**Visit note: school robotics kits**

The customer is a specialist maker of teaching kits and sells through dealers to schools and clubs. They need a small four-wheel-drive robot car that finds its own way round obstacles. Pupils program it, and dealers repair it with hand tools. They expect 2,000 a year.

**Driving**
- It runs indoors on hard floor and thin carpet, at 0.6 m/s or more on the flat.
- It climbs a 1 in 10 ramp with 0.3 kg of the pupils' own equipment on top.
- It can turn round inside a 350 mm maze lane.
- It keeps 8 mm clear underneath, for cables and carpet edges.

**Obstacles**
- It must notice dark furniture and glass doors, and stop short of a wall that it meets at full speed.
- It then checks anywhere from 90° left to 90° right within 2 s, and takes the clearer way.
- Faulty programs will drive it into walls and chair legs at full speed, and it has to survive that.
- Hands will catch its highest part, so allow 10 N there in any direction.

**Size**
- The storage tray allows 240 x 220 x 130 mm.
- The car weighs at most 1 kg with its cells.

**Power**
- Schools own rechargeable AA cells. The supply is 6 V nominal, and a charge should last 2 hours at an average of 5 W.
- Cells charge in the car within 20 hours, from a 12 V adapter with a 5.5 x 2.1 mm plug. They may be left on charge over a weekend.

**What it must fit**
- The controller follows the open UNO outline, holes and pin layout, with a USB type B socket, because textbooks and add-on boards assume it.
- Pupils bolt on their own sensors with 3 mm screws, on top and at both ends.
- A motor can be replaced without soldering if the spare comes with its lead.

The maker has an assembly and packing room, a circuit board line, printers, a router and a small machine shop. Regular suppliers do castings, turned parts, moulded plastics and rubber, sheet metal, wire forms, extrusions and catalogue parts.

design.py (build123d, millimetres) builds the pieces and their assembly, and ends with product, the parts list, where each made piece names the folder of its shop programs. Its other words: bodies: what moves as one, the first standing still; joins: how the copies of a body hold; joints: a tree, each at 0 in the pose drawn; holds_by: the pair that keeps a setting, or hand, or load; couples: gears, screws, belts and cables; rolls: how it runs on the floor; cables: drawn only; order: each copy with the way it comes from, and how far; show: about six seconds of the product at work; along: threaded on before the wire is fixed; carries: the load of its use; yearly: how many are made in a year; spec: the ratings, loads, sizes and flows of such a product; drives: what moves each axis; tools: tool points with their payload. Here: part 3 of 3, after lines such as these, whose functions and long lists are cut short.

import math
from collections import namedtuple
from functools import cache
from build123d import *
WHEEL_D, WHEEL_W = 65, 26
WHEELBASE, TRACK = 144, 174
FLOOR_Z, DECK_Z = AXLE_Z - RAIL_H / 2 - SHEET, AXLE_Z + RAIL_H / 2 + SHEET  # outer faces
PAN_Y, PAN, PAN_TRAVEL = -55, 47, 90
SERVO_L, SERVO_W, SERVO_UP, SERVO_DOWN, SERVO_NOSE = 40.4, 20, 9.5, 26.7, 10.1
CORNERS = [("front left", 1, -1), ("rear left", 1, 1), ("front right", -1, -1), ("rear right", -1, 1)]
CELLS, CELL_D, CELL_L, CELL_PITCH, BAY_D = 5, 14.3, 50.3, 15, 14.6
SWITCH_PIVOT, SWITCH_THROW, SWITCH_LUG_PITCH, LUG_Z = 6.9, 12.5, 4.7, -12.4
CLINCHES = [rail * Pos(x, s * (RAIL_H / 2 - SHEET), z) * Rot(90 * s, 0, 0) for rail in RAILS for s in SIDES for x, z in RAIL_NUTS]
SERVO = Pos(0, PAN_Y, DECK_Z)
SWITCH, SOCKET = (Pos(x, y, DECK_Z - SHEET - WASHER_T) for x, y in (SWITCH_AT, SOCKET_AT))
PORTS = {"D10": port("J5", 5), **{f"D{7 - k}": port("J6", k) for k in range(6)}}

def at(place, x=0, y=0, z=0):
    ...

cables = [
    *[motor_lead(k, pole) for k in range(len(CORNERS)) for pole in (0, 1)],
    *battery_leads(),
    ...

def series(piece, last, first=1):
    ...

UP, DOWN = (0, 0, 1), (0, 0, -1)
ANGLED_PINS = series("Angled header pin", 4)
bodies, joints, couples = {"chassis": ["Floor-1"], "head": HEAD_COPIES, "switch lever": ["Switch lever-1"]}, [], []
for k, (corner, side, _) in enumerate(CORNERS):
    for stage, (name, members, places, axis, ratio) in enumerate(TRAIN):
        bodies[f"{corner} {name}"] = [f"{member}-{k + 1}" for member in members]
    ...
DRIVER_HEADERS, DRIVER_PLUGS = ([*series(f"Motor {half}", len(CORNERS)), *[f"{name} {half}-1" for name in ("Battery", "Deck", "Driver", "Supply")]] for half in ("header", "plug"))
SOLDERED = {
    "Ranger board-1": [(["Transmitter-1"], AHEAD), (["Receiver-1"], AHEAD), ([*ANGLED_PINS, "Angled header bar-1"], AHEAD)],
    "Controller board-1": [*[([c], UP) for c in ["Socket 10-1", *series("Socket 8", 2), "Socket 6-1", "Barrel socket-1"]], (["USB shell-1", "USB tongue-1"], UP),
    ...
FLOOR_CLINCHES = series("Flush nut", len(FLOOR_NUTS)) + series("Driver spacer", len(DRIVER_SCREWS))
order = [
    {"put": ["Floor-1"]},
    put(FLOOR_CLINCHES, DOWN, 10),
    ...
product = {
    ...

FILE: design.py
    "joins": [
        *[[f"Rim-{n}", f"Output shaft-{n}", "press"] for n in range(1, len(CORNERS) + 1)],
        *[[f"Tyre-{n}", f"Rim-{n}", "press"] for n in range(1, len(CORNERS) + 1)],  # stretched into the rim's grooves
        *[[f"Clinch nut-{k + 1}", f"Side rail-{1 if place.position.X > 0 else 2}", "press"] for k, place in enumerate(CLINCHES)],
        *[[copy, "Floor-1", "press"] for copy in FLOOR_CLINCHES],
        *[[part[0], copy, "solder"] for copy, parts in SOLDERED.items() for part, _ in parts],
        *[[pin, "Ranger board-1", "solder"] for pin in ANGLED_PINS[1:]],
        *[[pin, part[-1], "press"] for parts in SOLDERED.values() for part, _ in parts if " bar-" in part[-1] for pin in part[:-1]],
        # Sockets, plugs and the jumper hold by their spring contacts, which are drawn as tight holes
        *[[f"Header {pins}", f"Socket {socket}", "press"] for pins, socket in (("8 pins-1", "10-1"), ("8 pins-2", "8-1"), ("6 pins-1", "8-2"), ("6 pins-2", "6-1"))],
        *[[copy, f"Digital header pins-{1 if k == 0 else 2}", "press"] for k, copy in enumerate(series("Port plug", len(PORTS)))],
        *[["Ranger plug-1", pin, "press"] for pin in ANGLED_PINS], ["Jumper-1", "Selector pins-1", "press"],
        *[[*pair, "press"] for pair in zip(DRIVER_PLUGS, DRIVER_HEADERS)],
        ["Grommet-1", "Head bracket-1", "snap"], *[[copy, "Holder tray-1", "snap"] for copy in series("Cell", CELLS)],
    ],
    "joints": [
        *joints,
        {"name": "pan", "type": "hinge", "on": "chassis", "moves": "head", "at": list(at(SERVO, z=SERVO_UP)), "axis": list(UP), "range": [-PAN_TRAVEL - PAN, PAN_TRAVEL - PAN]},
        {"name": "power", "type": "hinge", "on": "chassis", "moves": "switch lever", "at": list(at(SWITCH, z=SWITCH_PIVOT)), "axis": [0, -1, 0], "range": [0, 2 * SWITCH_THROW],
         "holds_by": ["Switch lever-1", "Power switch-1"]},  # by the switch's own spring, past centre
    ],
    "couples": couples,
    "drives": [
        *[{"joint": f"{corner} wheel", "by": [f"Motor can-{n}", f"Motor rotor-{n}"], "rated": 0.02, "peak": 0.08, "speed": 220 * 6} for n, (corner, _, _) in enumerate(CORNERS, 1)],
        {"joint": "pan", "by": ["Servo case-1", "Servo output-1"], "rated": 0.13, "peak": 0.4, "speed": 300},
    ],
    "rolls": {"along": [0, -1, 0], "wheels": [[f"{corner} wheel", f"Tyre-{n}"] for n, (corner, _, _) in enumerate(CORNERS, 1)]},
    "tools": [{"on": "Deck-1", "at": [0, 0, DECK_Z], "payload_kg": 0.3}],
    "carries": [{"on": ["Deck-1"], "newtons": 3}],
    "cables": cables,
    "order": order,
    "show": [
        {"move": {"pan": -PAN}, "seconds": 0.5},
        {"move": {"roll": 250}, "seconds": 1.5},
        {"light": True, "seconds": 0.3},
        {"move": {"pan": PAN_TRAVEL - PAN}, "seconds": 0.7},
        {"move": {"pan": -PAN_TRAVEL - PAN}, "seconds": 1.2},
        {"move": {"pan": -PAN}, "seconds": 0.6},
        {"move": {"roll": 0, "pan": 0}, "seconds": 1.5},
    ],
    "spec": {"size": [TRACK + WHEEL_W, WHEELBASE + WHEEL_D, None], "grams": 900, "volts": 6, "watts": 5, "run_hours": 2},
}
